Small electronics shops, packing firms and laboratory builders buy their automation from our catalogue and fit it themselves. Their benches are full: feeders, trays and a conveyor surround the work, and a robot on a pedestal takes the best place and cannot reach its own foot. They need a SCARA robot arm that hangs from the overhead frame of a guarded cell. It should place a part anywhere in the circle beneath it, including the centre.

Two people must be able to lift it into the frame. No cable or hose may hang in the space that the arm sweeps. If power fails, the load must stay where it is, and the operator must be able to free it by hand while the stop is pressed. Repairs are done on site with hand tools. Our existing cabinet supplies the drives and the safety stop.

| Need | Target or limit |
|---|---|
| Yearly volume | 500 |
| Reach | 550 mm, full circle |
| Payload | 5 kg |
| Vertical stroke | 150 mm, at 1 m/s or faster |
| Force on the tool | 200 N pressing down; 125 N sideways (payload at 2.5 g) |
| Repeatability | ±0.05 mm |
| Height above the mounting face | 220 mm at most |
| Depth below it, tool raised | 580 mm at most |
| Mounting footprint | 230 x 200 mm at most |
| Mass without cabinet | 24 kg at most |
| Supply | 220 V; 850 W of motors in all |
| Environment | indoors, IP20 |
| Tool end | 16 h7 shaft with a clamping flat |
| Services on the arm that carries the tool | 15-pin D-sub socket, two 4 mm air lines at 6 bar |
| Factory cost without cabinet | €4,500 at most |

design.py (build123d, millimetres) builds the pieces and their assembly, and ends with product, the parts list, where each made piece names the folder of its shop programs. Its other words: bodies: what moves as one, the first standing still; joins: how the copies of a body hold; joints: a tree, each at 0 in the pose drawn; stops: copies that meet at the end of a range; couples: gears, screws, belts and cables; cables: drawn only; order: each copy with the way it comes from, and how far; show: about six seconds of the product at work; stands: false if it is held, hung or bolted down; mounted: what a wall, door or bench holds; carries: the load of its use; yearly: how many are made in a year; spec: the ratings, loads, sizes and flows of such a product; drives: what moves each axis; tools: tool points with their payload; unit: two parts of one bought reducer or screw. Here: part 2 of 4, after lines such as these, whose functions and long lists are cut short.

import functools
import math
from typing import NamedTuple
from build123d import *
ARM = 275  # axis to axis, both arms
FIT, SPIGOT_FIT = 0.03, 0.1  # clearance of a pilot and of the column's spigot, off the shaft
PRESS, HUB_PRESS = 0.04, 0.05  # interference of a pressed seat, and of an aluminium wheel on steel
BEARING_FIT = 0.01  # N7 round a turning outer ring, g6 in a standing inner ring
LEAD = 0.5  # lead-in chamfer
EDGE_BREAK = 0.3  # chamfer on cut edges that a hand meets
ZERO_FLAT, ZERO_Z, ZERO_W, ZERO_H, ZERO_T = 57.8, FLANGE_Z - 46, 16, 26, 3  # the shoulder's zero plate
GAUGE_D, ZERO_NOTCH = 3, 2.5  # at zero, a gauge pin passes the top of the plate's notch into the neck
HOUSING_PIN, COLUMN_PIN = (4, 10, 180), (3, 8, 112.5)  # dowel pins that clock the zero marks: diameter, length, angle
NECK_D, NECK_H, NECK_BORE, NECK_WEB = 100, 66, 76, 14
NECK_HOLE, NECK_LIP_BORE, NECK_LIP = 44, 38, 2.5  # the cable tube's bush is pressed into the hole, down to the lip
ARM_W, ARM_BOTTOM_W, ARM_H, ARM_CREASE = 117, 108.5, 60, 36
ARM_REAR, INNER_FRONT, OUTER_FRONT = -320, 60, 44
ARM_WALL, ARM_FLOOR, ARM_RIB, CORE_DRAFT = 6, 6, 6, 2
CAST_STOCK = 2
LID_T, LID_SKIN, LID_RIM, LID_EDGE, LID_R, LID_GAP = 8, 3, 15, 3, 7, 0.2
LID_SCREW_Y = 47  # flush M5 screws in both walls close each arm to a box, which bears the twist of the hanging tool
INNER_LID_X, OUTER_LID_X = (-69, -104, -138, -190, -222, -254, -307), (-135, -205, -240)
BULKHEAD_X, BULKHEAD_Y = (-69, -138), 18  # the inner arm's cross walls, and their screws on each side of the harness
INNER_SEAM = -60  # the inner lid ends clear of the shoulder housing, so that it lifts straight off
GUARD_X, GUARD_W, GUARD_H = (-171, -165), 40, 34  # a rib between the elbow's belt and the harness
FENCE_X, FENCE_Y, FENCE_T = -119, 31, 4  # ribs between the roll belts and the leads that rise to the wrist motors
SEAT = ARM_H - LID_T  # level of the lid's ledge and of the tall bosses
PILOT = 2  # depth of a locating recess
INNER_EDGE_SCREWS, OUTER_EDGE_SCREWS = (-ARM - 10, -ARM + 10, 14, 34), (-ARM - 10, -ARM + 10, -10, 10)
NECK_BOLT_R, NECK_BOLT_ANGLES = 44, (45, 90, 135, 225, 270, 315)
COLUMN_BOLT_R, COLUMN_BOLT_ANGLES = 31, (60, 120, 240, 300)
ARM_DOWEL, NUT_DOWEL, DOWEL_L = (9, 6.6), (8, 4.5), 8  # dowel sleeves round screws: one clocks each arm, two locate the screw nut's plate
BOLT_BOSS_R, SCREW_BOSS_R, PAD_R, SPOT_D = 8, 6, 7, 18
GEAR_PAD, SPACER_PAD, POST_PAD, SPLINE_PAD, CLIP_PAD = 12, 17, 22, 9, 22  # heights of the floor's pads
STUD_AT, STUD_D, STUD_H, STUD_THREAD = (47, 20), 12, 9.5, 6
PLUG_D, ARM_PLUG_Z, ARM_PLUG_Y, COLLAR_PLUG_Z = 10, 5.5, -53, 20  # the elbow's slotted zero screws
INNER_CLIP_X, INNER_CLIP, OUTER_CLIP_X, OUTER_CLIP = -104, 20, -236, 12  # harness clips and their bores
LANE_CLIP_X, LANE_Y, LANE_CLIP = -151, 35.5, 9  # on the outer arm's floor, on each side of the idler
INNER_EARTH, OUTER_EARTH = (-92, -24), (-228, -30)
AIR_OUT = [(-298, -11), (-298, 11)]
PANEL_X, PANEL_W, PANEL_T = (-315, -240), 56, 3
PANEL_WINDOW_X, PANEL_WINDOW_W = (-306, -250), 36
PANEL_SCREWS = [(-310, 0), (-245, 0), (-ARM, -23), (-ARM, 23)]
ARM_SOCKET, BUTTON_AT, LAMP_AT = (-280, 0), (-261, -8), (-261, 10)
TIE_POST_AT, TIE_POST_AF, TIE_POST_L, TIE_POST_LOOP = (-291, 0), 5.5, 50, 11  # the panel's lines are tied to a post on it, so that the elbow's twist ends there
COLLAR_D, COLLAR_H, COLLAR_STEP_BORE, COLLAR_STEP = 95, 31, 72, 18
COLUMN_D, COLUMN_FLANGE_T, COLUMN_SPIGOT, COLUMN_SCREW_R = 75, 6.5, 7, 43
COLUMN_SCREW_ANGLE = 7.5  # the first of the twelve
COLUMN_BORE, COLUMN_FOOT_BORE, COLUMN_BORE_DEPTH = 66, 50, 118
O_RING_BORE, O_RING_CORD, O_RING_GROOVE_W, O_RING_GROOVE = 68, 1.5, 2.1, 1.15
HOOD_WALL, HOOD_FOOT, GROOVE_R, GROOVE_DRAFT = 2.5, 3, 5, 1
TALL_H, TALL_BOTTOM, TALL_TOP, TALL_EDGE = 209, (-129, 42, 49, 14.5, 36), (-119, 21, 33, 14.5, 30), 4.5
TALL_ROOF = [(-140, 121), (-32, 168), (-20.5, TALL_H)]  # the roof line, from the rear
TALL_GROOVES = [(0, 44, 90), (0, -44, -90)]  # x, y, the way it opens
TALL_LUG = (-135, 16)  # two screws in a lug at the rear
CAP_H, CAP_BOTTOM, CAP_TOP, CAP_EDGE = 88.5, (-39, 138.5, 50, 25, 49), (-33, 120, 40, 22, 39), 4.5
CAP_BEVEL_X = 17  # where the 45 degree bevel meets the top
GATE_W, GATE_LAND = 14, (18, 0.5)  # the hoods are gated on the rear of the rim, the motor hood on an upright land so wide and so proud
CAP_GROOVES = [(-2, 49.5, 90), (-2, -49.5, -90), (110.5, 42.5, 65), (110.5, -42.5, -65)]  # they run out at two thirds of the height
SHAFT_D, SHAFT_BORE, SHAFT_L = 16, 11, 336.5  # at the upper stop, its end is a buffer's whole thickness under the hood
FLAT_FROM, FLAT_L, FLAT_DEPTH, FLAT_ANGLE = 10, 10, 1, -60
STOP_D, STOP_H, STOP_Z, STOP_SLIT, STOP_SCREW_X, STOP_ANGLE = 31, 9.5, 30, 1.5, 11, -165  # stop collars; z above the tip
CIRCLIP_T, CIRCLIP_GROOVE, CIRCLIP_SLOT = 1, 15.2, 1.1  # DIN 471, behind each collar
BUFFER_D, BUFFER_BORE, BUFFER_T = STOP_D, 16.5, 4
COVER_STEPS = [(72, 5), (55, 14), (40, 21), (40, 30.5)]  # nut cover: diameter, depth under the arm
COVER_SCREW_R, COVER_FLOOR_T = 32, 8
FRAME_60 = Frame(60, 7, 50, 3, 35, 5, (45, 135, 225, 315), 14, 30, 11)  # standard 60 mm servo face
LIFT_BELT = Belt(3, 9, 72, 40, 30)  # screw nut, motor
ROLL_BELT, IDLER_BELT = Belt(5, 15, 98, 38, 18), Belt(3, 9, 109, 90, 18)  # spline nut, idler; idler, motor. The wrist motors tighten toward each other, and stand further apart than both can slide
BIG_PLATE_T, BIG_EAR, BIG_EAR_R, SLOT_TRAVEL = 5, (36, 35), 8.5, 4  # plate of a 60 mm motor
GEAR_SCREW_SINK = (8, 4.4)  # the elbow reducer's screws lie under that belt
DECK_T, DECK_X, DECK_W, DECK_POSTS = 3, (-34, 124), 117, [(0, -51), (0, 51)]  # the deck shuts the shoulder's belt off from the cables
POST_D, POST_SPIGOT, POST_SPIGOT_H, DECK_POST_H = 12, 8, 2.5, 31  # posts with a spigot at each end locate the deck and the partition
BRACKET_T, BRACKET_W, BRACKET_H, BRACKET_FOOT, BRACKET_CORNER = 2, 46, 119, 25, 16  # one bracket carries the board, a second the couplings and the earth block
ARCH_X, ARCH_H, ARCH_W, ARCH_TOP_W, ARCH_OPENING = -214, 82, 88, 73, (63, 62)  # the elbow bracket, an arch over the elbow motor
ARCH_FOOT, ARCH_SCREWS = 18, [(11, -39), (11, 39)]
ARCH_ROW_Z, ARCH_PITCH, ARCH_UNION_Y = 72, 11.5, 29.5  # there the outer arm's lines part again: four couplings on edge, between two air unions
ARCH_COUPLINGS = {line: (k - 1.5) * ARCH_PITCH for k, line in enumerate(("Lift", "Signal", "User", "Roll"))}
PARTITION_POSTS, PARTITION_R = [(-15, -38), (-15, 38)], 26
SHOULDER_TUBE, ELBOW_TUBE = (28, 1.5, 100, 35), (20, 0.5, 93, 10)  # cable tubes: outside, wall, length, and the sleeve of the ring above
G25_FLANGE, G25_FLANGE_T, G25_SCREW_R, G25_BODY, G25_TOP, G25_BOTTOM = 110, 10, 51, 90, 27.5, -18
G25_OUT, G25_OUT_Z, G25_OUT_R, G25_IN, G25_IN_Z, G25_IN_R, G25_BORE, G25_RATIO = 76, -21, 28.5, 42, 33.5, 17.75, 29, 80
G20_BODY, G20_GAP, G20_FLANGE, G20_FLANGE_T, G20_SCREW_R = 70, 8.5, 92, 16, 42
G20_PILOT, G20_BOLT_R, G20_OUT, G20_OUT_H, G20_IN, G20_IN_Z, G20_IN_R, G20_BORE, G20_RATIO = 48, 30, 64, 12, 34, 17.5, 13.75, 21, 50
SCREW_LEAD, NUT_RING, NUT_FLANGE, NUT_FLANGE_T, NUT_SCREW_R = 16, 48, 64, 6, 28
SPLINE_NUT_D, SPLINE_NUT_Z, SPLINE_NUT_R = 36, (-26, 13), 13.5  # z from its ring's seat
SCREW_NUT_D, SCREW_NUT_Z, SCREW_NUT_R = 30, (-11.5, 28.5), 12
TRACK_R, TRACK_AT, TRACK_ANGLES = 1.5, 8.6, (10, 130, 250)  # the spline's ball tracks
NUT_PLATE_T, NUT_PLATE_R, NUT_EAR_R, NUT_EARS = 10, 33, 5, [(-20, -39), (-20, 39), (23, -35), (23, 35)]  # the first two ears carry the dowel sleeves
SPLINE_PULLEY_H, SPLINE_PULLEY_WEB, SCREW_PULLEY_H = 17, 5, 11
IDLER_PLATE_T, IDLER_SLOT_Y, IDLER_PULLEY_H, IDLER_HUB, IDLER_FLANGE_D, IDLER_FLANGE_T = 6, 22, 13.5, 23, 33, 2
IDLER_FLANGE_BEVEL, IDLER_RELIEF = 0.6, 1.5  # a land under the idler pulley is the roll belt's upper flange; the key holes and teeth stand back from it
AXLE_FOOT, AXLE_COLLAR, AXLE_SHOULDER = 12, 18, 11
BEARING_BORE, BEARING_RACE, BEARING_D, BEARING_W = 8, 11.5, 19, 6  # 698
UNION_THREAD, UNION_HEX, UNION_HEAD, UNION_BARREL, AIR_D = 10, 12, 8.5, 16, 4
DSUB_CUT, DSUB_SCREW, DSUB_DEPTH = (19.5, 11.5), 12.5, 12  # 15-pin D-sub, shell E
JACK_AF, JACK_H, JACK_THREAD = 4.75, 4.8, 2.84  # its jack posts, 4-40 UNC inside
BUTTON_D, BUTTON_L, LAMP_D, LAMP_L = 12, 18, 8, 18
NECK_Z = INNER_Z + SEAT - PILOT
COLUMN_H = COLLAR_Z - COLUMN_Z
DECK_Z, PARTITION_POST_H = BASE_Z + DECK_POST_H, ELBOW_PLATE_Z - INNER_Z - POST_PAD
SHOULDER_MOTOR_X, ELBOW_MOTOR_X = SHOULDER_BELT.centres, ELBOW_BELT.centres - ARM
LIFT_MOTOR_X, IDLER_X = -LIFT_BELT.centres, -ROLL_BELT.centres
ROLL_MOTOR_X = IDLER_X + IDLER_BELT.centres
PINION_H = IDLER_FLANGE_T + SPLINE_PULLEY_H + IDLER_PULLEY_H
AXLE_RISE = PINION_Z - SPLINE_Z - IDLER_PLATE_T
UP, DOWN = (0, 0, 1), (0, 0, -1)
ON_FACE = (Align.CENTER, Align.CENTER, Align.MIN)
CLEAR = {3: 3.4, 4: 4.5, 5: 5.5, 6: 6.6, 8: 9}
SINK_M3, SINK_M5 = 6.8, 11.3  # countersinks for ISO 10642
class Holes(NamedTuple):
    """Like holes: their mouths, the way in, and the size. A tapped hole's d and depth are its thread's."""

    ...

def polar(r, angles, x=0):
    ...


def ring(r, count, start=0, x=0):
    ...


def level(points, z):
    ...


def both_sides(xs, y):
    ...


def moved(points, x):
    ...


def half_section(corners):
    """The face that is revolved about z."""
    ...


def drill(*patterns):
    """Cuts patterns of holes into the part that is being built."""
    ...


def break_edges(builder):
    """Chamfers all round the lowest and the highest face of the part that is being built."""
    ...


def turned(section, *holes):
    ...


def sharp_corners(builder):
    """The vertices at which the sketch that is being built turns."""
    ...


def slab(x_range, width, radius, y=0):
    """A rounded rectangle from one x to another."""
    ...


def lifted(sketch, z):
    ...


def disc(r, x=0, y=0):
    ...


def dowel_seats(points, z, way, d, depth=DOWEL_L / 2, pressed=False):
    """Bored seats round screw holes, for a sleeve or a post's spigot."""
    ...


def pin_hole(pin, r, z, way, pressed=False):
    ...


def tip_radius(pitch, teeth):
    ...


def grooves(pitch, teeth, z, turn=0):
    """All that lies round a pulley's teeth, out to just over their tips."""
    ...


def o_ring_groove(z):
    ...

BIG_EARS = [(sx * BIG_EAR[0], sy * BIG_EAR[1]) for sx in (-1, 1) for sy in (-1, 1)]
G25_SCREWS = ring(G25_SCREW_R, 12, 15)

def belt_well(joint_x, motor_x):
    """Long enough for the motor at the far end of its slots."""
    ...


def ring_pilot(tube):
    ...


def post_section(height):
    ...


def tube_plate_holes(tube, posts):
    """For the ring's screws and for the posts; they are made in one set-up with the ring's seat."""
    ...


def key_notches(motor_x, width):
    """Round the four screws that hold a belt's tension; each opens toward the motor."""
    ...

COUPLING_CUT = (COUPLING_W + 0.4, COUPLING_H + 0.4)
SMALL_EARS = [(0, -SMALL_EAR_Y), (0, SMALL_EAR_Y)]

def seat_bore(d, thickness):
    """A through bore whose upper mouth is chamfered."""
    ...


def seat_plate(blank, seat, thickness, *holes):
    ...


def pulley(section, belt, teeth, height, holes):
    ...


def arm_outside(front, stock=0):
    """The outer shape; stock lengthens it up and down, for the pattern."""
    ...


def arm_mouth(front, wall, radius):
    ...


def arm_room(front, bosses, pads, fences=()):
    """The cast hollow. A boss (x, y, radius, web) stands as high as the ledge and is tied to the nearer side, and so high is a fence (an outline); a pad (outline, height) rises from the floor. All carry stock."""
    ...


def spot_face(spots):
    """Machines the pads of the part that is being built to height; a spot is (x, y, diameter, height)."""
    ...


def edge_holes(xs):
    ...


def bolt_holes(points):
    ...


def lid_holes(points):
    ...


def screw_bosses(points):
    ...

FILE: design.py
def recess(d):
    return half_section([(0, SEAT - PILOT), (d / 2, SEAT - PILOT), (d / 2, SEAT - LEAD), (d / 2 + LEAD, SEAT), (0, SEAT)])


def clip_screw(x, bore):
    return (x, bore / 2 + 7)


NECK_BOLTS = polar(NECK_BOLT_R, NECK_BOLT_ANGLES)
ELBOW_SPACERS, ELBOW_POSTS = moved(BIG_EARS, ELBOW_MOTOR_X), moved(PARTITION_POSTS, -ARM)
INNER_WALL_SCREWS, BULKHEAD_SCREWS = both_sides(INNER_LID_X, LID_SCREW_Y), both_sides(BULKHEAD_X, BULKHEAD_Y)
G20_BOLTS = ring(G20_BOLT_R, 12, 15)
INNER_BOLT_HOLES, INNER_DOWEL_SEAT = bolt_holes(NECK_BOLTS), dowel_seats(NECK_BOLTS[:1], SEAT - PILOT, DOWN, ARM_DOWEL[0] + FIT)
INNER_GEAR_HOLES = Holes(level(moved(G20_BOLTS, -ARM), GEAR_PAD), DOWN, CLEAR[4], GEAR_PAD, counterbore=GEAR_SCREW_SINK)
INNER_SPACER_HOLES = Holes(level(ELBOW_SPACERS, SPACER_PAD), DOWN, 5, 11.3, "tapped", True)
INNER_POST_HOLES, INNER_POST_SEATS = Holes(level(ELBOW_POSTS, POST_PAD), DOWN, 5, 13.3, "tapped", True), dowel_seats(ELBOW_POSTS, POST_PAD, DOWN, POST_SPIGOT, POST_SPIGOT_H)
INNER_CLIP_HOLES = Holes(level([clip_screw(INNER_CLIP_X, INNER_CLIP), INNER_EARTH], GEAR_PAD), DOWN, 4, 8.6, "tapped", True)
INNER_LID_HOLES = lid_holes(INNER_WALL_SCREWS + BULKHEAD_SCREWS)
INNER_STUD_HOLE = Holes(level([STUD_AT], 0), UP, 5, ARM_FLOOR + 0.5, "tapped")
INNER_PLUG_HOLE = Holes([(-ARM, ARM_PLUG_Y - 3, ARM_PLUG_Z)], (0, 1, 0), 5, 10.5, "tapped", True, counterbore=(PLUG_D, 3))
INNER_BOSSES = [*[(x, y, BOLT_BOSS_R, ARM_RIB if x else 2 * BOLT_BOSS_R) for x, y in [(round(x, 3), y) for x, y in NECK_BOLTS]], *screw_bosses(INNER_WALL_SCREWS),
                *[(x, y, SCREW_BOSS_R, ARM_RIB) for x, y in BULKHEAD_SCREWS]]
INNER_SPOTS = [(-ARM, 0, 2 * G20_BOLT_R + 9, GEAR_PAD)] + [(x, y, SPOT_D, z) for x, y, z in INNER_SPACER_HOLES.at + INNER_POST_HOLES.at + INNER_CLIP_HOLES.at]


def inner_pads():
    return [(slab((-ARM - 42, -ARM + 39), ARM_BOTTOM_W - 2, 26), GEAR_PAD), *[(disc(PAD_R, x, y), z) for x, y, z in INNER_SPACER_HOLES.at + INNER_POST_HOLES.at],
            (disc(PAD_R + 1, *clip_screw(INNER_CLIP_X, INNER_CLIP)), GEAR_PAD), (disc(PAD_R, *INNER_EARTH), GEAR_PAD), (slab(GUARD_X, GUARD_W, 2.5), GUARD_H)]


def make_inner_arm():
    with BuildPart() as arm:
        add(arm_outside(INNER_FRONT))
        extrude(lifted(arm_mouth(INNER_FRONT, LID_EDGE, LID_R), SEAT), LID_T, mode=Mode.SUBTRACT)
        break_edges(arm)
        add(arm_room(INNER_FRONT, INNER_BOSSES, inner_pads()), mode=Mode.SUBTRACT)
        spot_face(INNER_SPOTS)
        extrude(lifted(belt_well(-ARM, ELBOW_MOTOR_X), GEAR_PAD), SPACER_PAD + CAST_STOCK - GEAR_PAD, mode=Mode.SUBTRACT)
        revolve(recess(NECK_D), Axis.Z, mode=Mode.SUBTRACT)
        with Locations((-ARM, 0, 0)):
            Cylinder(G20_PILOT / 2, GEAR_PAD + 1, align=ON_FACE, mode=Mode.SUBTRACT)
            Cone(G20_PILOT / 2 + LEAD, G20_PILOT / 2, LEAD, align=ON_FACE, mode=Mode.SUBTRACT)
        drill(INNER_BOLT_HOLES, INNER_GEAR_HOLES, INNER_SPACER_HOLES, INNER_POST_HOLES, INNER_CLIP_HOLES, INNER_LID_HOLES, INNER_STUD_HOLE, INNER_PLUG_HOLE, *edge_holes(INNER_EDGE_SCREWS))
        drill(INNER_DOWEL_SEAT, INNER_POST_SEATS)
    return arm.part


COLUMN_BOLTS = polar(COLUMN_BOLT_R, COLUMN_BOLT_ANGLES)
WRIST_PLATE_SCREWS = moved(SMALL_EARS, LIFT_MOTOR_X) + moved(SMALL_EARS, ROLL_MOTOR_X)
IDLER_SLOTS = [(0, -IDLER_SLOT_Y), (0, IDLER_SLOT_Y)]
NUT_SCREWS, COVER_SCREWS = ring(NUT_SCREW_R, 6, 30), ring(COVER_SCREW_R, 3, 60)
OUTER_BOLT_HOLES, OUTER_DOWEL_SEAT = bolt_holes(moved(COLUMN_BOLTS, -ARM)), dowel_seats(moved(COLUMN_BOLTS[:1], -ARM), SEAT - PILOT, DOWN, ARM_DOWEL[0] + FIT)
OUTER_PLATE_HOLES = Holes(level(WRIST_PLATE_SCREWS + NUT_EARS, SEAT), DOWN, 4, 11.5, "tapped", True)
OUTER_NUT_SEATS, OUTER_LID_HOLES = dowel_seats(NUT_EARS[:2], SEAT, DOWN, NUT_DOWEL[0] + FIT), lid_holes(both_sides(OUTER_LID_X, LID_SCREW_Y))
OUTER_LANE_HOLES = Holes(level(both_sides([LANE_CLIP_X], LANE_Y - clip_screw(0, LANE_CLIP)[1]), 0), UP, 4, ARM_FLOOR, "tapped")
OUTER_FLOOR_HOLES = Holes(level(NUT_SCREWS + moved(IDLER_SLOTS, IDLER_X), SPLINE_PAD), DOWN, 4, SPLINE_PAD, "tapped")
OUTER_CLIP_HOLES = Holes(level([clip_screw(OUTER_CLIP_X, OUTER_CLIP), OUTER_EARTH], CLIP_PAD), DOWN, 4, 8.6, "tapped", True)
OUTER_COVER_HOLES = Holes(level(COVER_SCREWS, 0), UP, 3, SPLINE_PAD, "tapped")
OUTER_PANEL_HOLES = Holes(level(PANEL_SCREWS, 0), UP, 3, ARM_FLOOR + 1, "tapped")
OUTER_BOSSES = [*[(x - ARM, y, BOLT_BOSS_R, ARM_RIB) for x, y in COLUMN_BOLTS],
                *screw_bosses(WRIST_PLATE_SCREWS[:2] + both_sides([ROLL_MOTOR_X], FENCE_Y + FENCE_T / 2) + NUT_EARS + both_sides(OUTER_LID_X, LID_SCREW_Y))]
OUTER_SPOTS = [(x, 0, NUT_FLANGE + 2, SPLINE_PAD) for x in (0, IDLER_X)] + [(x, y, SPOT_D, z) for x, y, z in OUTER_CLIP_HOLES.at]
PANEL_WINDOW_DEPTH = 12


def outer_pads():
    return [(disc(NUT_FLANGE / 2 + 4), SPLINE_PAD), (slab((IDLER_X - 15, IDLER_X + 15), 2 * IDLER_SLOT_Y + 16, 8), SPLINE_PAD),
            (disc(PAD_R + 1, *clip_screw(OUTER_CLIP_X, OUTER_CLIP)), CLIP_PAD), (disc(PAD_R, *OUTER_EARTH), CLIP_PAD)]


def outer_fences():
    return [slab((FENCE_X - FENCE_T / 2, ROLL_MOTOR_X), FENCE_T, FENCE_T / 2 - 0.2, side * FENCE_Y) for side in (-1, 1)]


def panel_window():
    return slab(PANEL_WINDOW_X, PANEL_WINDOW_W, 7)


def make_outer_arm():
    with BuildPart() as arm:
        add(arm_outside(OUTER_FRONT))
        extrude(lifted(arm_mouth(OUTER_FRONT, LID_EDGE, LID_R), SEAT), LID_T, mode=Mode.SUBTRACT)
        break_edges(arm)
        add(arm_room(OUTER_FRONT, OUTER_BOSSES, outer_pads(), outer_fences()), mode=Mode.SUBTRACT)
        spot_face(OUTER_SPOTS)
        with Locations((-ARM, 0, 0)):
            add(Solid.revolve(recess(COLUMN_D), 360, Axis.Z), mode=Mode.SUBTRACT)
        revolve(seat_bore(NUT_RING, SPLINE_PAD), Axis.Z, mode=Mode.SUBTRACT)
        extrude(panel_window(), PANEL_WINDOW_DEPTH, mode=Mode.SUBTRACT)
        drill(OUTER_BOLT_HOLES, OUTER_PLATE_HOLES, OUTER_LID_HOLES, OUTER_FLOOR_HOLES, OUTER_LANE_HOLES, OUTER_CLIP_HOLES, OUTER_COVER_HOLES, OUTER_PANEL_HOLES, *edge_holes(OUTER_EDGE_SCREWS))
        drill(OUTER_DOWEL_SEAT, OUTER_NUT_SEATS)
    return arm.part


class Lid(NamedTuple):
    """z = 0 is the underside."""

    outline: Sketch
    holes: list
    bore: tuple = None  # x and diameter, round the neck or the column
    window: Sketch = None
    pocket: Sketch = None


LID_HALF = ARM_W / 2 - LID_EDGE - LID_GAP
INNER_LID_BORE, OUTER_LID_BORE = (0, NECK_D + 4 * LID_GAP), (-ARM, COLUMN_D + 4 * LID_GAP)
KEY_NOTCH = 7  # lets a key down to the screws that hold the elbow belt's tension
CAP_SCREWS = [(x, y) for x, y, _ in CAP_GROOVES]
TALL_SCREWS = [(x, y) for x, y, _ in TALL_GROOVES] + [(TALL_LUG[0], side * TALL_LUG[1]) for side in (-1, 1)]


def lid_part(front, seam, side, edge_screws, half=False):
    """The part of a lid on one side of a seam; half of it lies on +y."""
    with BuildSketch() as outline:
        add(arm_mouth(front, LID_EDGE + LID_GAP, LID_R))
        with Locations((seam + side * LID_GAP, 0)):
            Rectangle(2 * ARM, ARM_W, align=(Align.MAX if side > 0 else Align.MIN, Align.CENTER), mode=Mode.SUBTRACT)
        if half:
            with Locations((0, LID_GAP)):
                Rectangle(2 * ARM, ARM_W, align=(Align.CENTER, Align.MAX), mode=Mode.SUBTRACT)
    xs = [x for x in edge_screws if side * (x - seam) > 0]
    return Lid(outline.sketch, [Holes([(x, edge * LID_HALF, LID_T / 2) for x in xs], (0, -edge, 0), 3, 5.5, "tapped", True) for edge in ((1,) if half else (-1, 1))])


def lid_screw_holes(arm_holes):
    return Holes([(x, y, LID_T) for x, y, _ in arm_holes.at], DOWN, CLEAR[5], LID_T, countersink=SINK_M5)


def main_lid(part, arm_holes, tapped, **more):
    return part._replace(holes=[Holes(level(tapped, LID_T), DOWN, 4, LID_T, "tapped"), lid_screw_holes(arm_holes), *part.holes], **more)


def inner_lid_plan():
    with BuildSketch() as window:  # under the motor hood, and no wider than the motor, since the lid bears the arm's twist
        add(slab((-ARM - 18, ELBOW_MOTOR_X), 42, 12))
        add(slab((ELBOW_MOTOR_X - FRAME_60.side / 2 - 3, BULKHEAD_X[1] - 8), FRAME_60.side + 3, 3))
        add(key_notches(ELBOW_MOTOR_X, KEY_NOTCH))
        fillet(sharp_corners(window), 1.5)
    return main_lid(lid_part(INNER_FRONT, INNER_SEAM, -1, INNER_EDGE_SCREWS), INNER_LID_HOLES, moved(CAP_SCREWS, -ARM) + moved(ARCH_SCREWS, ARCH_X), window=window.sketch)


def outer_lid_plan():
    rim = HOOD_WALL + 0.5
    width = 2 * (TALL_BOTTOM[2] - rim)
    with BuildSketch() as window:  # under the tall hood
        add(slab((TALL_BOTTOM[0] + rim, LIFT_MOTOR_X), width, TALL_BOTTOM[3] - rim))
        add(slab((ROLL_MOTOR_X, -11.5), width, 5))
        Circle(NUT_PLATE_R + 2)
        for x, y in NUT_EARS[2:]:
            SlotCenterPoint((x / 2, y / 2), (x, y), 2 * NUT_EAR_R + 2)
        fillet(sharp_corners(window), 4)
    pocket = slab((-ARM + COLUMN_D / 2 + 8, TALL_LUG[0] - 8), 2 * (LID_HALF - LID_RIM), 8)  # from below, over the idler
    return main_lid(lid_part(OUTER_FRONT, -ARM, 1, OUTER_EDGE_SCREWS), OUTER_LID_HOLES, TALL_SCREWS, bore=OUTER_LID_BORE, window=window.sketch, pocket=pocket)


def inner_end_plan():
    """One of the two halves round the neck; the other is the same piece, turned over."""
    return lid_part(INNER_FRONT, INNER_SEAM, 1, INNER_EDGE_SCREWS, half=True)._replace(bore=INNER_LID_BORE)


def outer_end_plan():
    return lid_part(OUTER_FRONT, -ARM, -1, OUTER_EDGE_SCREWS)._replace(bore=OUTER_LID_BORE)


def lid(plan):
    with BuildPart() as plate:
        extrude(plan.outline, LID_T)
        if plan.pocket:
            extrude(plan.pocket, LID_T - LID_SKIN, mode=Mode.SUBTRACT)
        if plan.window:
            extrude(plan.window, LID_T, mode=Mode.SUBTRACT)
        if plan.bore:
            extrude(disc(plan.bore[1] / 2, plan.bore[0]), LID_T, mode=Mode.SUBTRACT)
        drill(*plan.holes)
    return plate.part


def make_inner_lid():
    return lid(inner_lid_plan())


def make_outer_lid():
    return lid(outer_lid_plan())


def make_inner_end_lid():
    return lid(inner_end_plan())


def make_outer_end_lid():
    return lid(outer_end_plan())


NECK_ROOF = NECK_H - PILOT - NECK_WEB
NECK_SECTION = [(NECK_BORE / 2, 0, 1), ((NECK_D - FIT) / 2, 0, LEAD), ((NECK_D - FIT) / 2, NECK_H, LEAD), (G25_OUT / 2, NECK_H, LEAD), (G25_OUT / 2, NECK_H - PILOT),
                (NECK_HOLE / 2, NECK_H - PILOT, LEAD), (NECK_HOLE / 2, NECK_ROOF + NECK_LIP), (NECK_LIP_BORE / 2, NECK_ROOF + NECK_LIP), (NECK_LIP_BORE / 2, NECK_ROOF, 1), (NECK_BORE / 2, NECK_ROOF)]
NECK_GEAR_HOLES = Holes(level(ring(G25_OUT_R, 12), NECK_H - PILOT), DOWN, CLEAR[4], NECK_WEB)
NECK_BOLT_HOLES, NECK_DOWEL_SEAT = Holes(level(NECK_BOLTS, 0), UP, 6, 13.5, "tapped", True), dowel_seats(NECK_BOLTS[:1], 0, UP, ARM_DOWEL[0], pressed=True)
NECK_GAUGE_HOLE = Holes([(NECK_D / 2, 0, ZERO_Z + ZERO_NOTCH - NECK_Z)], (-1, 0, 0), GAUGE_D, 6, "reamed", True)


def make_neck():
    with BuildPart() as neck:
        revolve(half_section(NECK_SECTION), Axis.Z)
        revolve(o_ring_groove(NECK_H - PILOT), Axis.Z, mode=Mode.SUBTRACT)
        drill(NECK_GEAR_HOLES, NECK_BOLT_HOLES, NECK_GAUGE_HOLE)
        drill(NECK_DOWEL_SEAT)
    return neck.part


G20_SCREWS, COLUMN_SCREWS = ring(G20_SCREW_R, 12, 15), ring(COLUMN_SCREW_R, 12, COLUMN_SCREW_ANGLE)
COLLAR_SECTION = [(COLLAR_STEP_BORE / 2, 0, LEAD), (COLLAR_D / 2, 0, 0.3), (COLLAR_D / 2, COLLAR_H, LEAD), (G20_OUT / 2, COLLAR_H, LEAD), (G20_OUT / 2, COLLAR_STEP, LEAD), (COLLAR_STEP_BORE / 2, COLLAR_STEP)]
COLLAR_GEAR_HOLES = Holes(level(G20_SCREWS, COLLAR_H), DOWN, 3, 10, "tapped", True)
COLLAR_COLUMN_HOLES, COLLAR_PIN_HOLE = Holes(level(COLUMN_SCREWS, 0), UP, 3, 6.5, "tapped", True), pin_hole(COLUMN_PIN, COLUMN_SCREW_R, 0, UP)
COLLAR_PLUG_HOLE = Holes([(0, -COLLAR_D / 2, COLLAR_PLUG_Z)], (0, 1, 0), 5, 8.5, "tapped", True, counterbore=(PLUG_D, 1.2))


def make_elbow_collar():
    with BuildPart() as collar:
        revolve(half_section(COLLAR_SECTION), Axis.Z)
        revolve(o_ring_groove(COLLAR_H), Axis.Z, mode=Mode.SUBTRACT)
        drill(COLLAR_GEAR_HOLES, COLLAR_COLUMN_HOLES, COLLAR_PIN_HOLE, COLLAR_PLUG_HOLE)
    return collar.part


COLUMN_TOP, COLUMN_STEP = COLUMN_H + COLUMN_SPIGOT, COLUMN_H + COLUMN_SPIGOT - COLUMN_BORE_DEPTH
COLUMN_SECTION = [(COLUMN_FOOT_BORE / 2, 0, 1), ((COLUMN_D - FIT) / 2, 0, LEAD), ((COLUMN_D - FIT) / 2, COLUMN_H - COLUMN_FLANGE_T), (COLLAR_D / 2, COLUMN_H - COLUMN_FLANGE_T, LEAD), (COLLAR_D / 2, COLUMN_H, 0.3),
                  ((COLLAR_STEP_BORE - SPIGOT_FIT) / 2, COLUMN_H), ((COLLAR_STEP_BORE - SPIGOT_FIT) / 2, COLUMN_TOP, LEAD), (COLUMN_BORE / 2, COLUMN_TOP, LEAD), (COLUMN_BORE / 2, COLUMN_STEP), (COLUMN_FOOT_BORE / 2, COLUMN_STEP - 8)]
COLUMN_FLANGE_HOLES, COLUMN_PIN_HOLE = Holes(level(COLUMN_SCREWS, COLUMN_H), DOWN, CLEAR[3], COLUMN_FLANGE_T), pin_hole(COLUMN_PIN, COLUMN_SCREW_R, COLUMN_H, DOWN, pressed=True)
COLUMN_BOLT_HOLES, COLUMN_DOWEL_SEAT = Holes(level(COLUMN_BOLTS, 0), UP, 6, 13.5, "tapped", True), dowel_seats(COLUMN_BOLTS[:1], 0, UP, ARM_DOWEL[0], pressed=True)


def make_column():
    with BuildPart() as column:
        revolve(half_section(COLUMN_SECTION), Axis.Z)
        drill(COLUMN_FLANGE_HOLES, COLUMN_PIN_HOLE, COLUMN_BOLT_HOLES)
        drill(COLUMN_DOWEL_SEAT)
    return column.part


PARTITION_RING_HOLES, PARTITION_POST_HOLES = tube_plate_holes(ELBOW_TUBE, PARTITION_POSTS)


def partition_blank():
    with BuildSketch() as blank:
        Circle(PARTITION_R)
        for x, y in PARTITION_POSTS:
            SlotCenterPoint((x / 2, y / 2), (x, y), 14)
        fillet(sharp_corners(blank), 5)
    return blank.sketch


def make_partition_plate():
    return seat_plate(partition_blank(), ring_pilot(ELBOW_TUBE), DECK_T, PARTITION_RING_HOLES, PARTITION_POST_HOLES)


def make_partition_post():
    return turned(post_section(PARTITION_POST_H))


ARCH_ROOT, ARCH_LEG = 2 * BRACKET_T, (ARCH_W - ARCH_OPENING[0]) / 2  # where a bend ends, and a leg's width there
ARCH_LEGS = [side * (ARCH_W - ARCH_LEG) / 2 for side in (-1, 1)]
ARCH_FOOT_HOLES = Holes(level(ARCH_SCREWS, BRACKET_T), DOWN, CLEAR[4], BRACKET_T)


def arch_upright():
    """The flat of the arch, from where its bends end. Its sides lean with the hood's."""
    side = [(ARCH_W / 2, ARCH_ROOT), (ARCH_W / 2, 2 * ARCH_ROOT), (ARCH_TOP_W / 2, ARCH_H)]
    with BuildSketch() as upright:
        Polygon(*side, *[(-y, z) for y, z in side[::-1]], align=None)
        fillet(upright.vertices().group_by(Axis.Y)[-1], 3)
        RectangleRounded(ARCH_OPENING[0], 2 * ARCH_OPENING[1], 1, mode=Mode.SUBTRACT)
        with Locations(*[(y, ARCH_ROW_Z) for y in ARCH_COUPLINGS.values()]):
            RectangleRounded(*COUPLING_CUT, 0.4, rotation=90, mode=Mode.SUBTRACT)
        with Locations((-ARCH_UNION_Y, ARCH_ROW_Z), (ARCH_UNION_Y, ARCH_ROW_Z)):
            Circle(UNION_THREAD / 2 + 0.15, mode=Mode.SUBTRACT)
    return upright.sketch


def arch_feet():
    """The flats of both feet, from where their bends end."""
    with BuildSketch() as feet:
        with Locations(*[(ARCH_ROOT, y) for y in ARCH_LEGS]):
            Rectangle(ARCH_FOOT - ARCH_ROOT, ARCH_LEG, align=(Align.MIN, Align.CENTER))
        fillet(feet.vertices().group_by(Axis.X)[-1], 3)
        with Locations(*ARCH_SCREWS):
            Circle(ARCH_FOOT_HOLES.d / 2, mode=Mode.SUBTRACT)
    return feet.sketch

def make_elbow_bracket():
    """Holds the plugs at which the outer arm's lines part, so that the elbow's belt passes over their ends. Its back is on x = 0."""
    with BuildPart() as bracket:
        extrude(Plane.YZ * arch_upright(), BRACKET_T)
        for y in ARCH_LEGS:
            with BuildSketch(Plane.XZ.offset(y)):
                with Locations((ARCH_ROOT, ARCH_ROOT)):
                    Circle(ARCH_ROOT)
                    Circle(BRACKET_T, mode=Mode.SUBTRACT)
                    Rectangle(ARCH_ROOT, ARCH_ROOT, align=(Align.MAX, Align.MAX), mode=Mode.INTERSECT)
            extrude(amount=ARCH_LEG / 2, both=True)
        extrude(arch_feet(), BRACKET_T)
    return bracket.part


STUD_M, STUD_DOME, STUD_RELIEF, STUD_SLOT = 5, 5, (3.7, 1.6), (1, 1.2)  # a screwdriver turns it from inside the arm
STUD_SECTION = [(0, -STUD_H), (STUD_D / 2, -STUD_H), (STUD_D / 2, 0), (STUD_RELIEF[0] / 2, 0), (STUD_RELIEF[0] / 2, STUD_RELIEF[1]), (STUD_M / 2, STUD_RELIEF[1]), (STUD_M / 2, STUD_THREAD, LEAD), (0, STUD_THREAD)]


def make_zero_stud():
    """A domed stud, which a gauge touches when the arms are set to zero."""
    with BuildPart() as stud:
        revolve(half_section(STUD_SECTION), Axis.Z)
        fillet(stud.edges().filter_by(GeomType.CIRCLE).sort_by(Axis.Z)[0], STUD_DOME)
        with Locations((0, 0, STUD_THREAD - STUD_SLOT[1])):
            Box(STUD_D, *STUD_SLOT, align=ON_FACE, mode=Mode.SUBTRACT)
    return stud.part


PANEL_SOCKET_HOLES = Holes([(ARM_SOCKET[0], side * DSUB_SCREW, 0) for side in (-1, 1)], UP, 3, PANEL_T, "tapped")


def panel_blank():
    with BuildSketch() as blank:
        add(slab(PANEL_X, PANEL_W, 6))
        with Locations(*moved(COLUMN_BOLTS, -ARM)):  # the arm's bolts pass its edges
            Circle(6, mode=Mode.SUBTRACT)
        fillet(sharp_corners(blank), 1)
        with Locations(ARM_SOCKET):
            RectangleRounded(*DSUB_CUT, 2, rotation=90, mode=Mode.SUBTRACT)
        for places, d in ((AIR_OUT, UNION_THREAD + 0.3), ([BUTTON_AT], BUTTON_D + 0.3), ([LAMP_AT], LAMP_D + 0.3), ([*PANEL_SCREWS, TIE_POST_AT], CLEAR[3])):
            with Locations(*places):
                Circle(d / 2, mode=Mode.SUBTRACT)
    return blank.sketch


def make_user_panel():
    with BuildPart() as panel:
        extrude(panel_blank(), PANEL_T)
        drill(PANEL_SOCKET_HOLES)
    return panel.part


# ================================================================ hoods
def hood_section(bottom, top, height, z, inset):
    rear, front, half, rear_r, front_r = (a + (b - a) * z / height for a, b in zip(bottom, top))
    with BuildSketch(Plane.XY.offset(z)) as section:
        with Locations(((rear + front) / 2, 0)):
            Rectangle(front - rear - 2 * inset, 2 * (half - inset))
        fillet(section.vertices().group_by(Axis.X)[0], rear_r - inset)
        fillet(section.vertices().group_by(Axis.X)[-1], front_r - inset)
    return section.sketch


def hood_body(bottom, top, height, roof, radii, edge, inset):
    """A loft from rim to top, cut to the roof line, with that edge rounded. With an inset: the room inside."""
    with BuildSketch(Plane.XZ) as side:
        Polygon(*roof, (ARM, height), (ARM, -20), (roof[0][0], -20), align=None)
        for corner, radius in zip(roof[1:], radii):
            fillet(side.vertices().sort_by_distance(corner)[0], radius)
        if inset:
            offset(amount=-inset)
    with BuildPart() as body:
        loft([hood_section(bottom, top, height, z, inset) for z in (0, height + 2)], ruled=True)
        extrude(side.sketch, ARM_W, both=True, mode=Mode.INTERSECT)
        roof_faces = [f for f in body.faces() if f.bounding_box().min.Z > 1]
        edges = [e for f in roof_faces for e in f.edges()]
        fillet([e for e in edges if sum(e.is_same(other) for other in edges) == 1], edge - inset)
    return body.part


def groove(x, y, way, z, height, grow):
    """The upright channel that lets a screw and its driver down the hood's side."""
    with BuildPart() as channel:
        for h in [z + (height + 5 - z) * k / 4 for k in range(5)]:
            with BuildSketch(Plane.XY.offset(h)):
                with Locations(Location((x, y), way)):
                    SlotCenterPoint((10, 0), (0, 0), 2 * (GROOVE_R + grow + math.tan(math.radians(GROOVE_DRAFT)) * h))
        loft()
    return channel.part


@functools.cache
def hood_halves(which):
    """The outside of a hood as a solid, the room in it, and its screw holes."""
    if which == "tall":
        shape, channels, screws = (TALL_BOTTOM, TALL_TOP, TALL_H, TALL_ROOF, (10, 6), TALL_EDGE), TALL_GROOVES, TALL_SCREWS
    else:
        shape, channels, screws = (CAP_BOTTOM, CAP_TOP, CAP_H, [(CAP_BEVEL_X - 70, CAP_H - 70), (CAP_BEVEL_X, CAP_H)], (14,), CAP_EDGE), CAP_GROOVES, CAP_SCREWS
    with BuildPart() as outside:
        add(hood_body(*shape, 0))
        for x, y, way in channels:
            add(groove(x, y, way, HOOD_FOOT, shape[2], 0), mode=Mode.SUBTRACT)
        if which == "tall":
            extrude(slab((TALL_LUG[0] - 6, TALL_BOTTOM[0] + 2), 2 * TALL_LUG[1] + 12, 4), HOOD_FOOT, taper=2)
        else:
            for x, y in screws:  # a round seat for each screw's head
                extrude(disc(GROOVE_R + 0.5, x, y), HOOD_FOOT, taper=2)
            extrude(slab((CAP_BOTTOM[0] - GATE_LAND[1], CAP_BOTTOM[0] + 2), GATE_LAND[0], GATE_LAND[1]), HOOD_FOOT, taper=2)
    with BuildPart() as room:
        add(hood_body(*shape, HOOD_WALL))
        for x, y, way in channels:
            add(groove(x, y, way, -1, shape[2], HOOD_WALL), mode=Mode.SUBTRACT)
    return outside.part, room.part, Holes(level(screws, HOOD_FOOT), DOWN, CLEAR[4], HOOD_FOOT)


def hood(which):
    outside, room, holes = hood_halves(which)
    with BuildPart() as shell:
        add(outside)
        add(room, mode=Mode.SUBTRACT)
        drill(holes)
    return shell.part


def make_tall_hood():
    return hood("tall")


def make_motor_hood():
    return hood("motor")


# ================================================================ lift and roll
NUT_PLATE_RING_HOLES = Holes(level(NUT_SCREWS, NUT_PLATE_T), DOWN, 4, NUT_PLATE_T, "tapped")
NUT_PLATE_EAR_HOLES, NUT_PLATE_SEATS = Holes(level(NUT_EARS, NUT_PLATE_T), DOWN, CLEAR[4], NUT_PLATE_T), dowel_seats(NUT_EARS[:2], 0, UP, NUT_DOWEL[0], pressed=True)


def nut_plate_outline():
    with BuildSketch() as outline:
        Circle(NUT_PLATE_R)
        for x, y in NUT_EARS:
            SlotCenterPoint((x / 2, y / 2), (x, y), 2 * (SCREW_BOSS_R if (x, y) in NUT_EARS[:2] else NUT_EAR_R))
        fillet(sharp_corners(outline), 4.5)
    return outline.sketch


def make_screw_nut_plate():
    with BuildPart() as plate:
        extrude(nut_plate_outline(), NUT_PLATE_T)
        revolve(seat_bore(NUT_RING, NUT_PLATE_T), Axis.Z, mode=Mode.SUBTRACT)
        drill(NUT_PLATE_RING_HOLES, NUT_PLATE_EAR_HOLES)
        drill(NUT_PLATE_SEATS)
    return plate.part


SHAFT_WAY = SHAFT_D / 2 + 1
SPLINE_TIP, SCREW_TIP = tip_radius(ROLL_BELT.pitch, ROLL_BELT.first), tip_radius(LIFT_BELT.pitch, LIFT_BELT.first)
SPLINE_PULLEY = ([(SHAFT_WAY, PILOT), (SPLINE_NUT_D / 2, PILOT), (SPLINE_NUT_D / 2, 0, LEAD), (SPLINE_TIP, 0), (SPLINE_TIP, SPLINE_PULLEY_H), (SPLINE_TIP - 6, SPLINE_PULLEY_H, LEAD),
                  (SPLINE_TIP - 6, PILOT + SPLINE_PULLEY_WEB), (SHAFT_WAY, PILOT + SPLINE_PULLEY_WEB, LEAD)],
                 ROLL_BELT, ROLL_BELT.first, SPLINE_PULLEY_H, Holes(level(ring(SPLINE_NUT_R, 6), PILOT + SPLINE_PULLEY_WEB), DOWN, CLEAR[4], SPLINE_PULLEY_WEB))
SCREW_PULLEY = ([(SHAFT_WAY, 0, LEAD), (SCREW_TIP, 0), (SCREW_TIP, SCREW_PULLEY_H + PILOT), (SCREW_NUT_D / 2, SCREW_PULLEY_H + PILOT, LEAD), (SCREW_NUT_D / 2, SCREW_PULLEY_H), (SHAFT_WAY, SCREW_PULLEY_H)],
                LIFT_BELT, LIFT_BELT.first, SCREW_PULLEY_H + PILOT, Holes(level(ring(SCREW_NUT_R, 6), 0), UP, CLEAR[3], SCREW_PULLEY_H))
IDLER_TIP, PINION_TIP = tip_radius(IDLER_BELT.pitch, IDLER_BELT.first), tip_radius(ROLL_BELT.pitch, ROLL_BELT.second)
BEARING_SEAT, IDLER_STEP = (BEARING_D - BEARING_FIT) / 2, IDLER_PULLEY_H - BEARING_W + 0.2  # the upper bearing sits in the pulley, clear of its pressed seat
IDLER_PULLEY = ([(IDLER_HUB / 2, 0, LEAD), (PINION_TIP, 0), (IDLER_FLANGE_D / 2, IDLER_FLANGE_BEVEL), (IDLER_FLANGE_D / 2, IDLER_RELIEF), (IDLER_TIP, IDLER_RELIEF),
                 (IDLER_TIP, IDLER_PULLEY_H), (BEARING_SEAT, IDLER_PULLEY_H, 0.3), (BEARING_SEAT, IDLER_STEP), (IDLER_HUB / 2, IDLER_STEP)],
                IDLER_BELT, IDLER_BELT.first, IDLER_PULLEY_H, Holes(level(ring(IDLER_SLOT_Y, 6, 30), IDLER_PULLEY_H), DOWN, 8, IDLER_PULLEY_H))  # a key passes these holes to the plate's screws


def make_spline_pulley():
    return pulley(*SPLINE_PULLEY)


def make_screw_pulley():
    return pulley(*SCREW_PULLEY)


def make_idler_pulley():
    return pulley(*IDLER_PULLEY)


PINION_HUB, PINION_FOOT = (IDLER_HUB + HUB_PRESS) / 2, (IDLER_HUB - FIT) / 2
PINION_TEETH_Z, PINION_TOP = (IDLER_FLANGE_T, IDLER_FLANGE_T + SPLINE_PULLEY_H), PINION_H - BEARING_W
PINION_SECTION = [(BEARING_SEAT, 0, 0.3), (PINION_FOOT, 0, 0.3), (PINION_FOOT, PINION_TEETH_Z[0]), (PINION_TIP, PINION_TEETH_Z[0]), (PINION_TIP, PINION_TEETH_Z[1]), (PINION_HUB, PINION_TEETH_Z[1]), (PINION_HUB, PINION_TOP, LEAD),
                  (BEARING_D / 2 - 1, PINION_TOP), (BEARING_D / 2 - 1, BEARING_W), (BEARING_SEAT, BEARING_W)]


def make_idler_pinion():
    with BuildPart() as pinion:
        revolve(half_section(PINION_SECTION), Axis.Z)
        extrude(grooves(ROLL_BELT.pitch, ROLL_BELT.second, PINION_TEETH_Z[0]), SPLINE_PULLEY_H, mode=Mode.SUBTRACT)
    return pinion.part


PINION_FLANGE_SECTION = [(IDLER_HUB / 2, 0), (IDLER_FLANGE_D / 2, 0), (IDLER_FLANGE_D / 2, IDLER_FLANGE_T - IDLER_FLANGE_BEVEL), (PINION_TIP, IDLER_FLANGE_T), (IDLER_HUB / 2, IDLER_FLANGE_T, LEAD)]
SLEEVE_H = PINION_H - 2 * BEARING_W
SLEEVE_SECTION = [(BEARING_BORE / 2 + 0.1, 0), (AXLE_SHOULDER / 2, 0), (AXLE_SHOULDER / 2, SLEEVE_H), (BEARING_BORE / 2 + 0.1, SLEEVE_H)]
AXLE_TOP = AXLE_RISE + PINION_H - 0.3
AXLE_SECTION = [(0, 0.3 - IDLER_PLATE_T), ((AXLE_FOOT + PRESS) / 2, 0.3 - IDLER_PLATE_T, LEAD), ((AXLE_FOOT + PRESS) / 2, 0), (AXLE_COLLAR / 2, 0), (AXLE_COLLAR / 2, AXLE_RISE - 1, 0.3), (AXLE_SHOULDER / 2, AXLE_RISE - 1),
                (AXLE_SHOULDER / 2, AXLE_RISE), ((BEARING_BORE - BEARING_FIT) / 2, AXLE_RISE), ((BEARING_BORE - BEARING_FIT) / 2, AXLE_TOP, LEAD), (0, AXLE_TOP)]
AXLE_HOLE = Holes([(0, 0, AXLE_TOP)], DOWN, 5, 9.5, "tapped", True)


def make_pinion_flange():
    return turned(PINION_FLANGE_SECTION)


def make_bearing_sleeve():
    return turned(SLEEVE_SECTION)


def make_idler_axle():
    return turned(AXLE_SECTION, AXLE_HOLE)


IDLER_PLATE_HOLE = Holes([(0, 0, IDLER_PLATE_T)], DOWN, AXLE_FOOT, IDLER_PLATE_T, "reamed", countersink=AXLE_FOOT + 2 * LEAD)


def idler_plate_blank():
    with BuildSketch() as blank:
        RectangleRounded(26, 2 * IDLER_SLOT_Y + 16, 6)
        with Locations(*IDLER_SLOTS):
            SlotCenterToCenter(SLOT_TRAVEL, CLEAR[4], mode=Mode.SUBTRACT)
    return blank.sketch


def make_idler_plate():
    with BuildPart() as plate:
        extrude(idler_plate_blank(), IDLER_PLATE_T)
        drill(IDLER_PLATE_HOLE)
    return plate.part


COVER_H = COVER_STEPS[-1][1]
COVER_FLOOR = COVER_FLOOR_T - COVER_H
COVER_SECTION = [(NUT_RING / 2, 0, LEAD), (COVER_STEPS[0][0] / 2, 0, EDGE_BREAK), (COVER_STEPS[0][0] / 2, -COVER_STEPS[0][1], EDGE_BREAK), (COVER_STEPS[1][0] / 2, -COVER_STEPS[0][1]),
                 *[(d / 2, -z) for d, z in COVER_STEPS[1:3]], (COVER_STEPS[3][0] / 2, -COVER_H, LEAD),
                 (SHAFT_WAY, -COVER_H, LEAD), (SHAFT_WAY, COVER_FLOOR), (16, COVER_FLOOR), (16, -19), (SPLINE_NUT_D / 2 + 1, -18), (SPLINE_NUT_D / 2 + 1, -14), (NUT_RING / 2, -9)]
COVER_HOLES = Holes(level(COVER_SCREWS, -COVER_STEPS[0][1]), UP, CLEAR[3], COVER_STEPS[0][1])
COVER_GAUGE_HOLE = Holes(level(polar(COVER_SCREW_R, [FLAT_ANGLE + 180]), -COVER_STEPS[0][1]), UP, GAUGE_D, COVER_STEPS[0][1], "reamed")  # the roll's zero: a fork on the shaft's flat is pinned here


def make_nut_cover():
    return turned(COVER_SECTION, COVER_HOLES, COVER_GAUGE_HOLE)


STOP_SECTION = [(SHAFT_D / 2, 0), (STOP_D / 2, 0, LEAD), (STOP_D / 2, STOP_H, LEAD), (SHAFT_D / 2, STOP_H, LEAD)]  # the bore's edge is square where the circlip bears
STOP_SCREW_HOLE = Holes([(STOP_SCREW_X, -STOP_D / 2, STOP_H / 2)], (0, 1, 0), CLEAR[4], STOP_D / 2, counterbore=(7.5, STOP_D / 2 - 4.5))
STOP_THREAD_HOLE = Holes([(STOP_SCREW_X, STOP_SLIT / 2, STOP_H / 2)], (0, 1, 0), 4, 12, "tapped")


def make_stop_collar():
    with BuildPart() as collar:
        revolve(half_section(STOP_SECTION), Axis.Z)
        Box(STOP_D, STOP_SLIT, STOP_H, align=(Align.MIN, Align.CENTER, Align.MIN), mode=Mode.SUBTRACT)
        drill(STOP_SCREW_HOLE, STOP_THREAD_HOLE)
    return collar.part


def make_buffer():
    with BuildPart() as buffer:
        with BuildSketch():
            Circle(BUFFER_D / 2)
            Circle(BUFFER_BORE / 2, mode=Mode.SUBTRACT)
        extrude(amount=BUFFER_T)
    return buffer.part


# ================================================================ bought units
SEMS_T, BUTTON_FLANGE = 1.7, 11.8  # both washers of an earth screw; the flange of ISO 7380-2 M5


def hexagon(across, z, height):
    with BuildPart() as prism:
        with BuildSketch(Plane.XY.offset(z)):
            RegularPolygon(across / 2, 6, major_radius=False)
        extrude(amount=height)
    return prism.part


def socket_screw(section, top, key, depth):
    with BuildPart() as screw:
        revolve(half_section(section), Axis.Z)
        add(hexagon(key, top - depth, depth), mode=Mode.SUBTRACT)
    return screw.part


def shank(d, length):
    return [(0, -length), (d / 2, -length, 0.11 * d)]


@functools.cache
def make_cap_screw(d, length):
    head, key = {3: (5.5, 2.5), 4: (7, 3), 5: (8.5, 4), 6: (10, 5)}[d]
    return socket_screw(shank(d, length) + [(d / 2, 0), (head / 2, 0), (head / 2, d, 0.1 * d), (0, d)], d, key, 0.55 * d)


@functools.cache
def make_earth_screw(length):
    """An M4 cap screw with a plain and a spring washer captive on it; z = 0 is the plain washer's underside."""
    plain, top = 0.8, SEMS_T + 4
    return socket_screw(shank(4, length - SEMS_T) + [(2, 0), (4.5, 0), (4.5, plain), (3.8, plain), (3.8, SEMS_T), (3.5, SEMS_T), (3.5, top, 0.4), (0, top)], top, 3, 2.2)


@functools.cache
def make_button_screw(d, length, flange=0):
    head, key, high = {3: (5.7, 2), 4: (7.6, 2.5), 5: (9.5, 3)}[d] + (0.55 * d,)
    rim = [(flange / 2, 0), (flange / 2, 0.35 * high), (0.46 * head, 0.35 * high)] if flange else [(head / 2, 0), (head / 2, 0.15 * high)]
    return socket_screw(shank(d, length) + [(d / 2, 0), *rim, (0.4 * head, 0.65 * high), (0.22 * head, high), (0, high)], high, key, 0.7 * high)


@functools.cache
def make_sunk_screw(length, d=3):
    return socket_screw(shank(d, length) + [(d / 2, -0.62 * d), (1.12 * d, 0), (0, 0)], 0, {3: 2, 5: 3}[d], 0.43 * d)


@functools.cache
def make_jack_post():
    with BuildPart() as post:
        revolve(half_section(shank(3, 5) + [(1.5, 0), (0, 0)]), Axis.Z)
        add(hexagon(JACK_AF, 0, JACK_H))
        drill(Holes([(0, 0, JACK_H)], DOWN, JACK_THREAD, JACK_H - 0.8))
    return post.part


TIE_POST_HOLE = Holes([(0, 0, 0)], UP, 3, 8, "tapped")


def make_tie_post():
    with BuildPart() as post:
        add(hexagon(TIE_POST_AF, 0, TIE_POST_L), rotation=(0, 0, 30))
        drill(TIE_POST_HOLE, Holes([(0, 0, TIE_POST_L)], DOWN, 3, TIE_POST_HOLE.depth))
    return post.part


def make_dowel_pin(pin):
    d, length, _ = pin
    return turned([(0, 0), (d / 2, 0, 0.1 * d), (d / 2, length, 0.1 * d), (0, length)])


@functools.cache
def make_circlip():
    inner, width, lug, lug_w, gap, hole = CIRCLIP_GROOVE / 2, 2.2, 3.7, 3.4, 3.3, 1.7
    across = (gap + lug_w) / 2
    with BuildPart() as clip:
        with BuildSketch() as flat:
            with Locations((0, 0.2 * width)):  # it thins toward its lugs
                Circle(inner + 0.8 * width)
            with Locations(*[(side * across, -0.6 * inner) for side in (-1, 1)]):
                Rectangle(lug_w, inner + lug, align=(Align.CENTER, Align.MAX))
            Circle(inner + lug, mode=Mode.INTERSECT)
            Circle(inner, mode=Mode.SUBTRACT)
            Rectangle(gap, inner + 2 * lug, align=(Align.CENTER, Align.MAX), mode=Mode.SUBTRACT)
            fillet(flat.vertices(), 0.15 * width)
            with Locations(*[(side * across, -math.sqrt((inner + lug - hole) ** 2 - across**2)) for side in (-1, 1)]):  # for the pliers
                Circle(hole / 2, mode=Mode.SUBTRACT)
        extrude(amount=CIRCLIP_T)
    return clip.part


@functools.cache
def make_set_screw():
    return socket_screw(shank(4, 5) + [(2, 0), (0, 0)], 0, 2, 2)


@functools.cache
def make_slotted_screw():
    with BuildPart() as screw:
        revolve(half_section(shank(5, 6) + [(2.5, 0), (4.75, 0), (4.75, 3, 0.9), (0, 3)]), Axis.Z)
        with Locations((0, 0, 1.8)):
            Box(10, 1.2, 2, align=ON_FACE, mode=Mode.SUBTRACT)
    return screw.part


@functools.cache
def make_sleeve(outside, bore, length):
    return turned([(bore / 2, 0, 0.2), (outside / 2, 0, 0.2), (outside / 2, length, 0.2), (bore / 2, length, 0.2)])


def make_dowel_sleeve(size):
    """Ground over size: it is tight in a bore of its nominal size, and slides in one that is bored larger."""
    return make_sleeve(size[0] + PRESS / 2, size[1], DOWEL_L)


@functools.cache
def make_o_ring():
    with BuildPart() as seal:
        Torus((O_RING_BORE + O_RING_CORD) / 2, O_RING_CORD / 2)
    return seal.part


G25_OUT_HOLES = Holes(level(ring(G25_OUT_R, 12), G25_OUT_Z), UP, 4, 8, "tapped")
G25_IN_HOLES = Holes(level(ring(G25_IN_R, 6), G25_IN_Z), DOWN, 3, 5, "tapped")
G20_BOLT_HOLES = Holes(level(G20_BOLTS, 0), DOWN, 4, 9.5, "tapped")
G20_IN_HOLES = Holes(level(ring(G20_IN_R, 6), G20_IN_Z), DOWN, 3, 5.5, "tapped")
RUN = 0.3


def make_shoulder_circular_spline():
    body, out = (G25_BODY - FIT) / 2, G25_OUT / 2 + RUN
    return turned([(out, G25_BOTTOM), (body, G25_BOTTOM, LEAD), (body, -G25_FLANGE_T), (G25_FLANGE / 2, -G25_FLANGE_T, LEAD), (G25_FLANGE / 2, 0, LEAD), (body, 0), (body, G25_TOP, 0.8), (17.5 + RUN, G25_TOP), (17.5 + RUN, 22),
                   (32 + RUN, 22), (32 + RUN, 9), (34, 9), (34, -3), (out, -3), (out, -7 + RUN), (out + 3, -10), (out, -13 - RUN)], Holes(level(G25_SCREWS, 0), DOWN, CLEAR[4], G25_FLANGE_T))


def make_shoulder_flexspline():
    out = (G25_OUT - FIT) / 2
    return turned([(17.5 + RUN, G25_OUT_Z), (out, G25_OUT_Z, LEAD), (out, -13), (out + 3, -10), (out, -7), (out, -3 - RUN), (32, -3 - RUN), (32, 21), (31, 21), (31, -3 - RUN), (17.5 + RUN, -3 - RUN)], G25_OUT_HOLES)


def make_shoulder_wave_generator():
    end = (G25_IN - FIT) / 2
    return turned([(G25_BORE / 2, G25_OUT_Z), (17.5, G25_OUT_Z), (17.5, 12), (31 - RUN, 12), (31 - RUN, 21), (17.5, 21), (17.5, G25_TOP + RUN), (end, G25_TOP + RUN), (end, G25_IN_Z, LEAD), (G25_BORE / 2, G25_IN_Z)], G25_IN_HOLES)


G20_SEAT = -G20_GAP - G20_FLANGE_T
G20_END = G20_SEAT - G20_OUT_H


def make_elbow_circular_spline():
    body, pilot = G20_BODY / 2, (G20_PILOT - FIT) / 2
    return turned([(13 + RUN, 6), (pilot, 6, LEAD), (pilot, 0), (body, 0, LEAD), (body, -12), (body + 3, -15), (body, -18), (body, -21), (27, -21), (27, -11), (25.5 + RUN, -11), (25.5 + RUN, -1.5), (13 + RUN, -1.5)], G20_BOLT_HOLES)


def make_elbow_flexspline():
    race, pilot = G20_BODY / 2 + RUN, (G20_OUT - FIT) / 2
    return turned([(13 + RUN, G20_END), (pilot, G20_END, LEAD), (pilot, G20_SEAT), (G20_FLANGE / 2, G20_SEAT, LEAD), (G20_FLANGE / 2, -G20_GAP, LEAD), (race, -G20_GAP), (race, -12 + RUN), (race + 3, -15), (race, -18 - RUN), (race, -21 - RUN),
                   (25.5, -21 - RUN), (25.5, -2.5), (24.7, -2.5), (24.7, -28), (13 + RUN, -28)], Holes(level(G20_SCREWS, -G20_GAP), DOWN, CLEAR[3], G20_FLANGE_T))


def make_elbow_wave_generator():
    end = (G20_IN - FIT) / 2
    return turned([(G20_BORE / 2, G20_END), (13, G20_END), (13, -10), (24.7 - RUN, -10), (24.7 - RUN, -2.5), (13, -2.5), (13, 6 + RUN), (end, 6 + RUN), (end, G20_IN_Z, LEAD), (G20_BORE / 2, G20_IN_Z)], G20_IN_HOLES)


SPLINE_NUT_HOLES = Holes(level(ring(SPLINE_NUT_R, 6), SPLINE_NUT_Z[1]), DOWN, 4, 8.5, "tapped")
SCREW_NUT_HOLES = Holes(level(ring(SCREW_NUT_R, 6), SCREW_NUT_Z[0]), UP, 3, 6.5, "tapped")
SPLINE_RING_Z, SCREW_RING_Z = (-13, 9), (-8, 21)
RACE_R = 20


def bearing_ring(nut_d, span):
    bore, body, (low, high) = nut_d / 2 + RUN, (NUT_RING - FIT) / 2, span
    return turned([(bore, low), (body, low, LEAD), (body, 0), (NUT_FLANGE / 2, 0, LEAD), (NUT_FLANGE / 2, NUT_FLANGE_T, LEAD), (body, NUT_FLANGE_T), (body, high, LEAD), (bore, high), (bore, high - 3), (RACE_R + RUN, high - 3),
                   (RACE_R + RUN, low + 3), (bore, low + 3)], Holes(level(NUT_SCREWS, NUT_FLANGE_T), DOWN, CLEAR[4], NUT_FLANGE_T))


def nut_section(nut_d, span, ring_span):
    r, low, high = (nut_d - FIT) / 2, ring_span[0] + 3 + RUN, ring_span[1] - 3 - RUN
    return [(SHAFT_D / 2 + FIT, span[0], LEAD), (r, span[0], LEAD), (r, low), (RACE_R, low), (RACE_R, high), (r, high), (r, span[1], LEAD), (SHAFT_D / 2 + FIT, span[1], LEAD)]


def make_spline_ring():
    return bearing_ring(SPLINE_NUT_D, SPLINE_RING_Z)


def make_screw_ring():
    return bearing_ring(SCREW_NUT_D, SCREW_RING_Z)


def make_spline_nut():
    with BuildPart() as nut:
        revolve(half_section(nut_section(SPLINE_NUT_D, SPLINE_NUT_Z, SPLINE_RING_Z)), Axis.Z)
        with Locations(*level(polar(TRACK_AT, TRACK_ANGLES), SPLINE_NUT_Z[0] + 3)):  # the rows of balls
            Cylinder(TRACK_R - FIT, 25, align=ON_FACE)
        drill(SPLINE_NUT_HOLES)
    return nut.part


def make_screw_nut():
    return turned(nut_section(SCREW_NUT_D, SCREW_NUT_Z, SCREW_RING_Z), SCREW_NUT_HOLES)
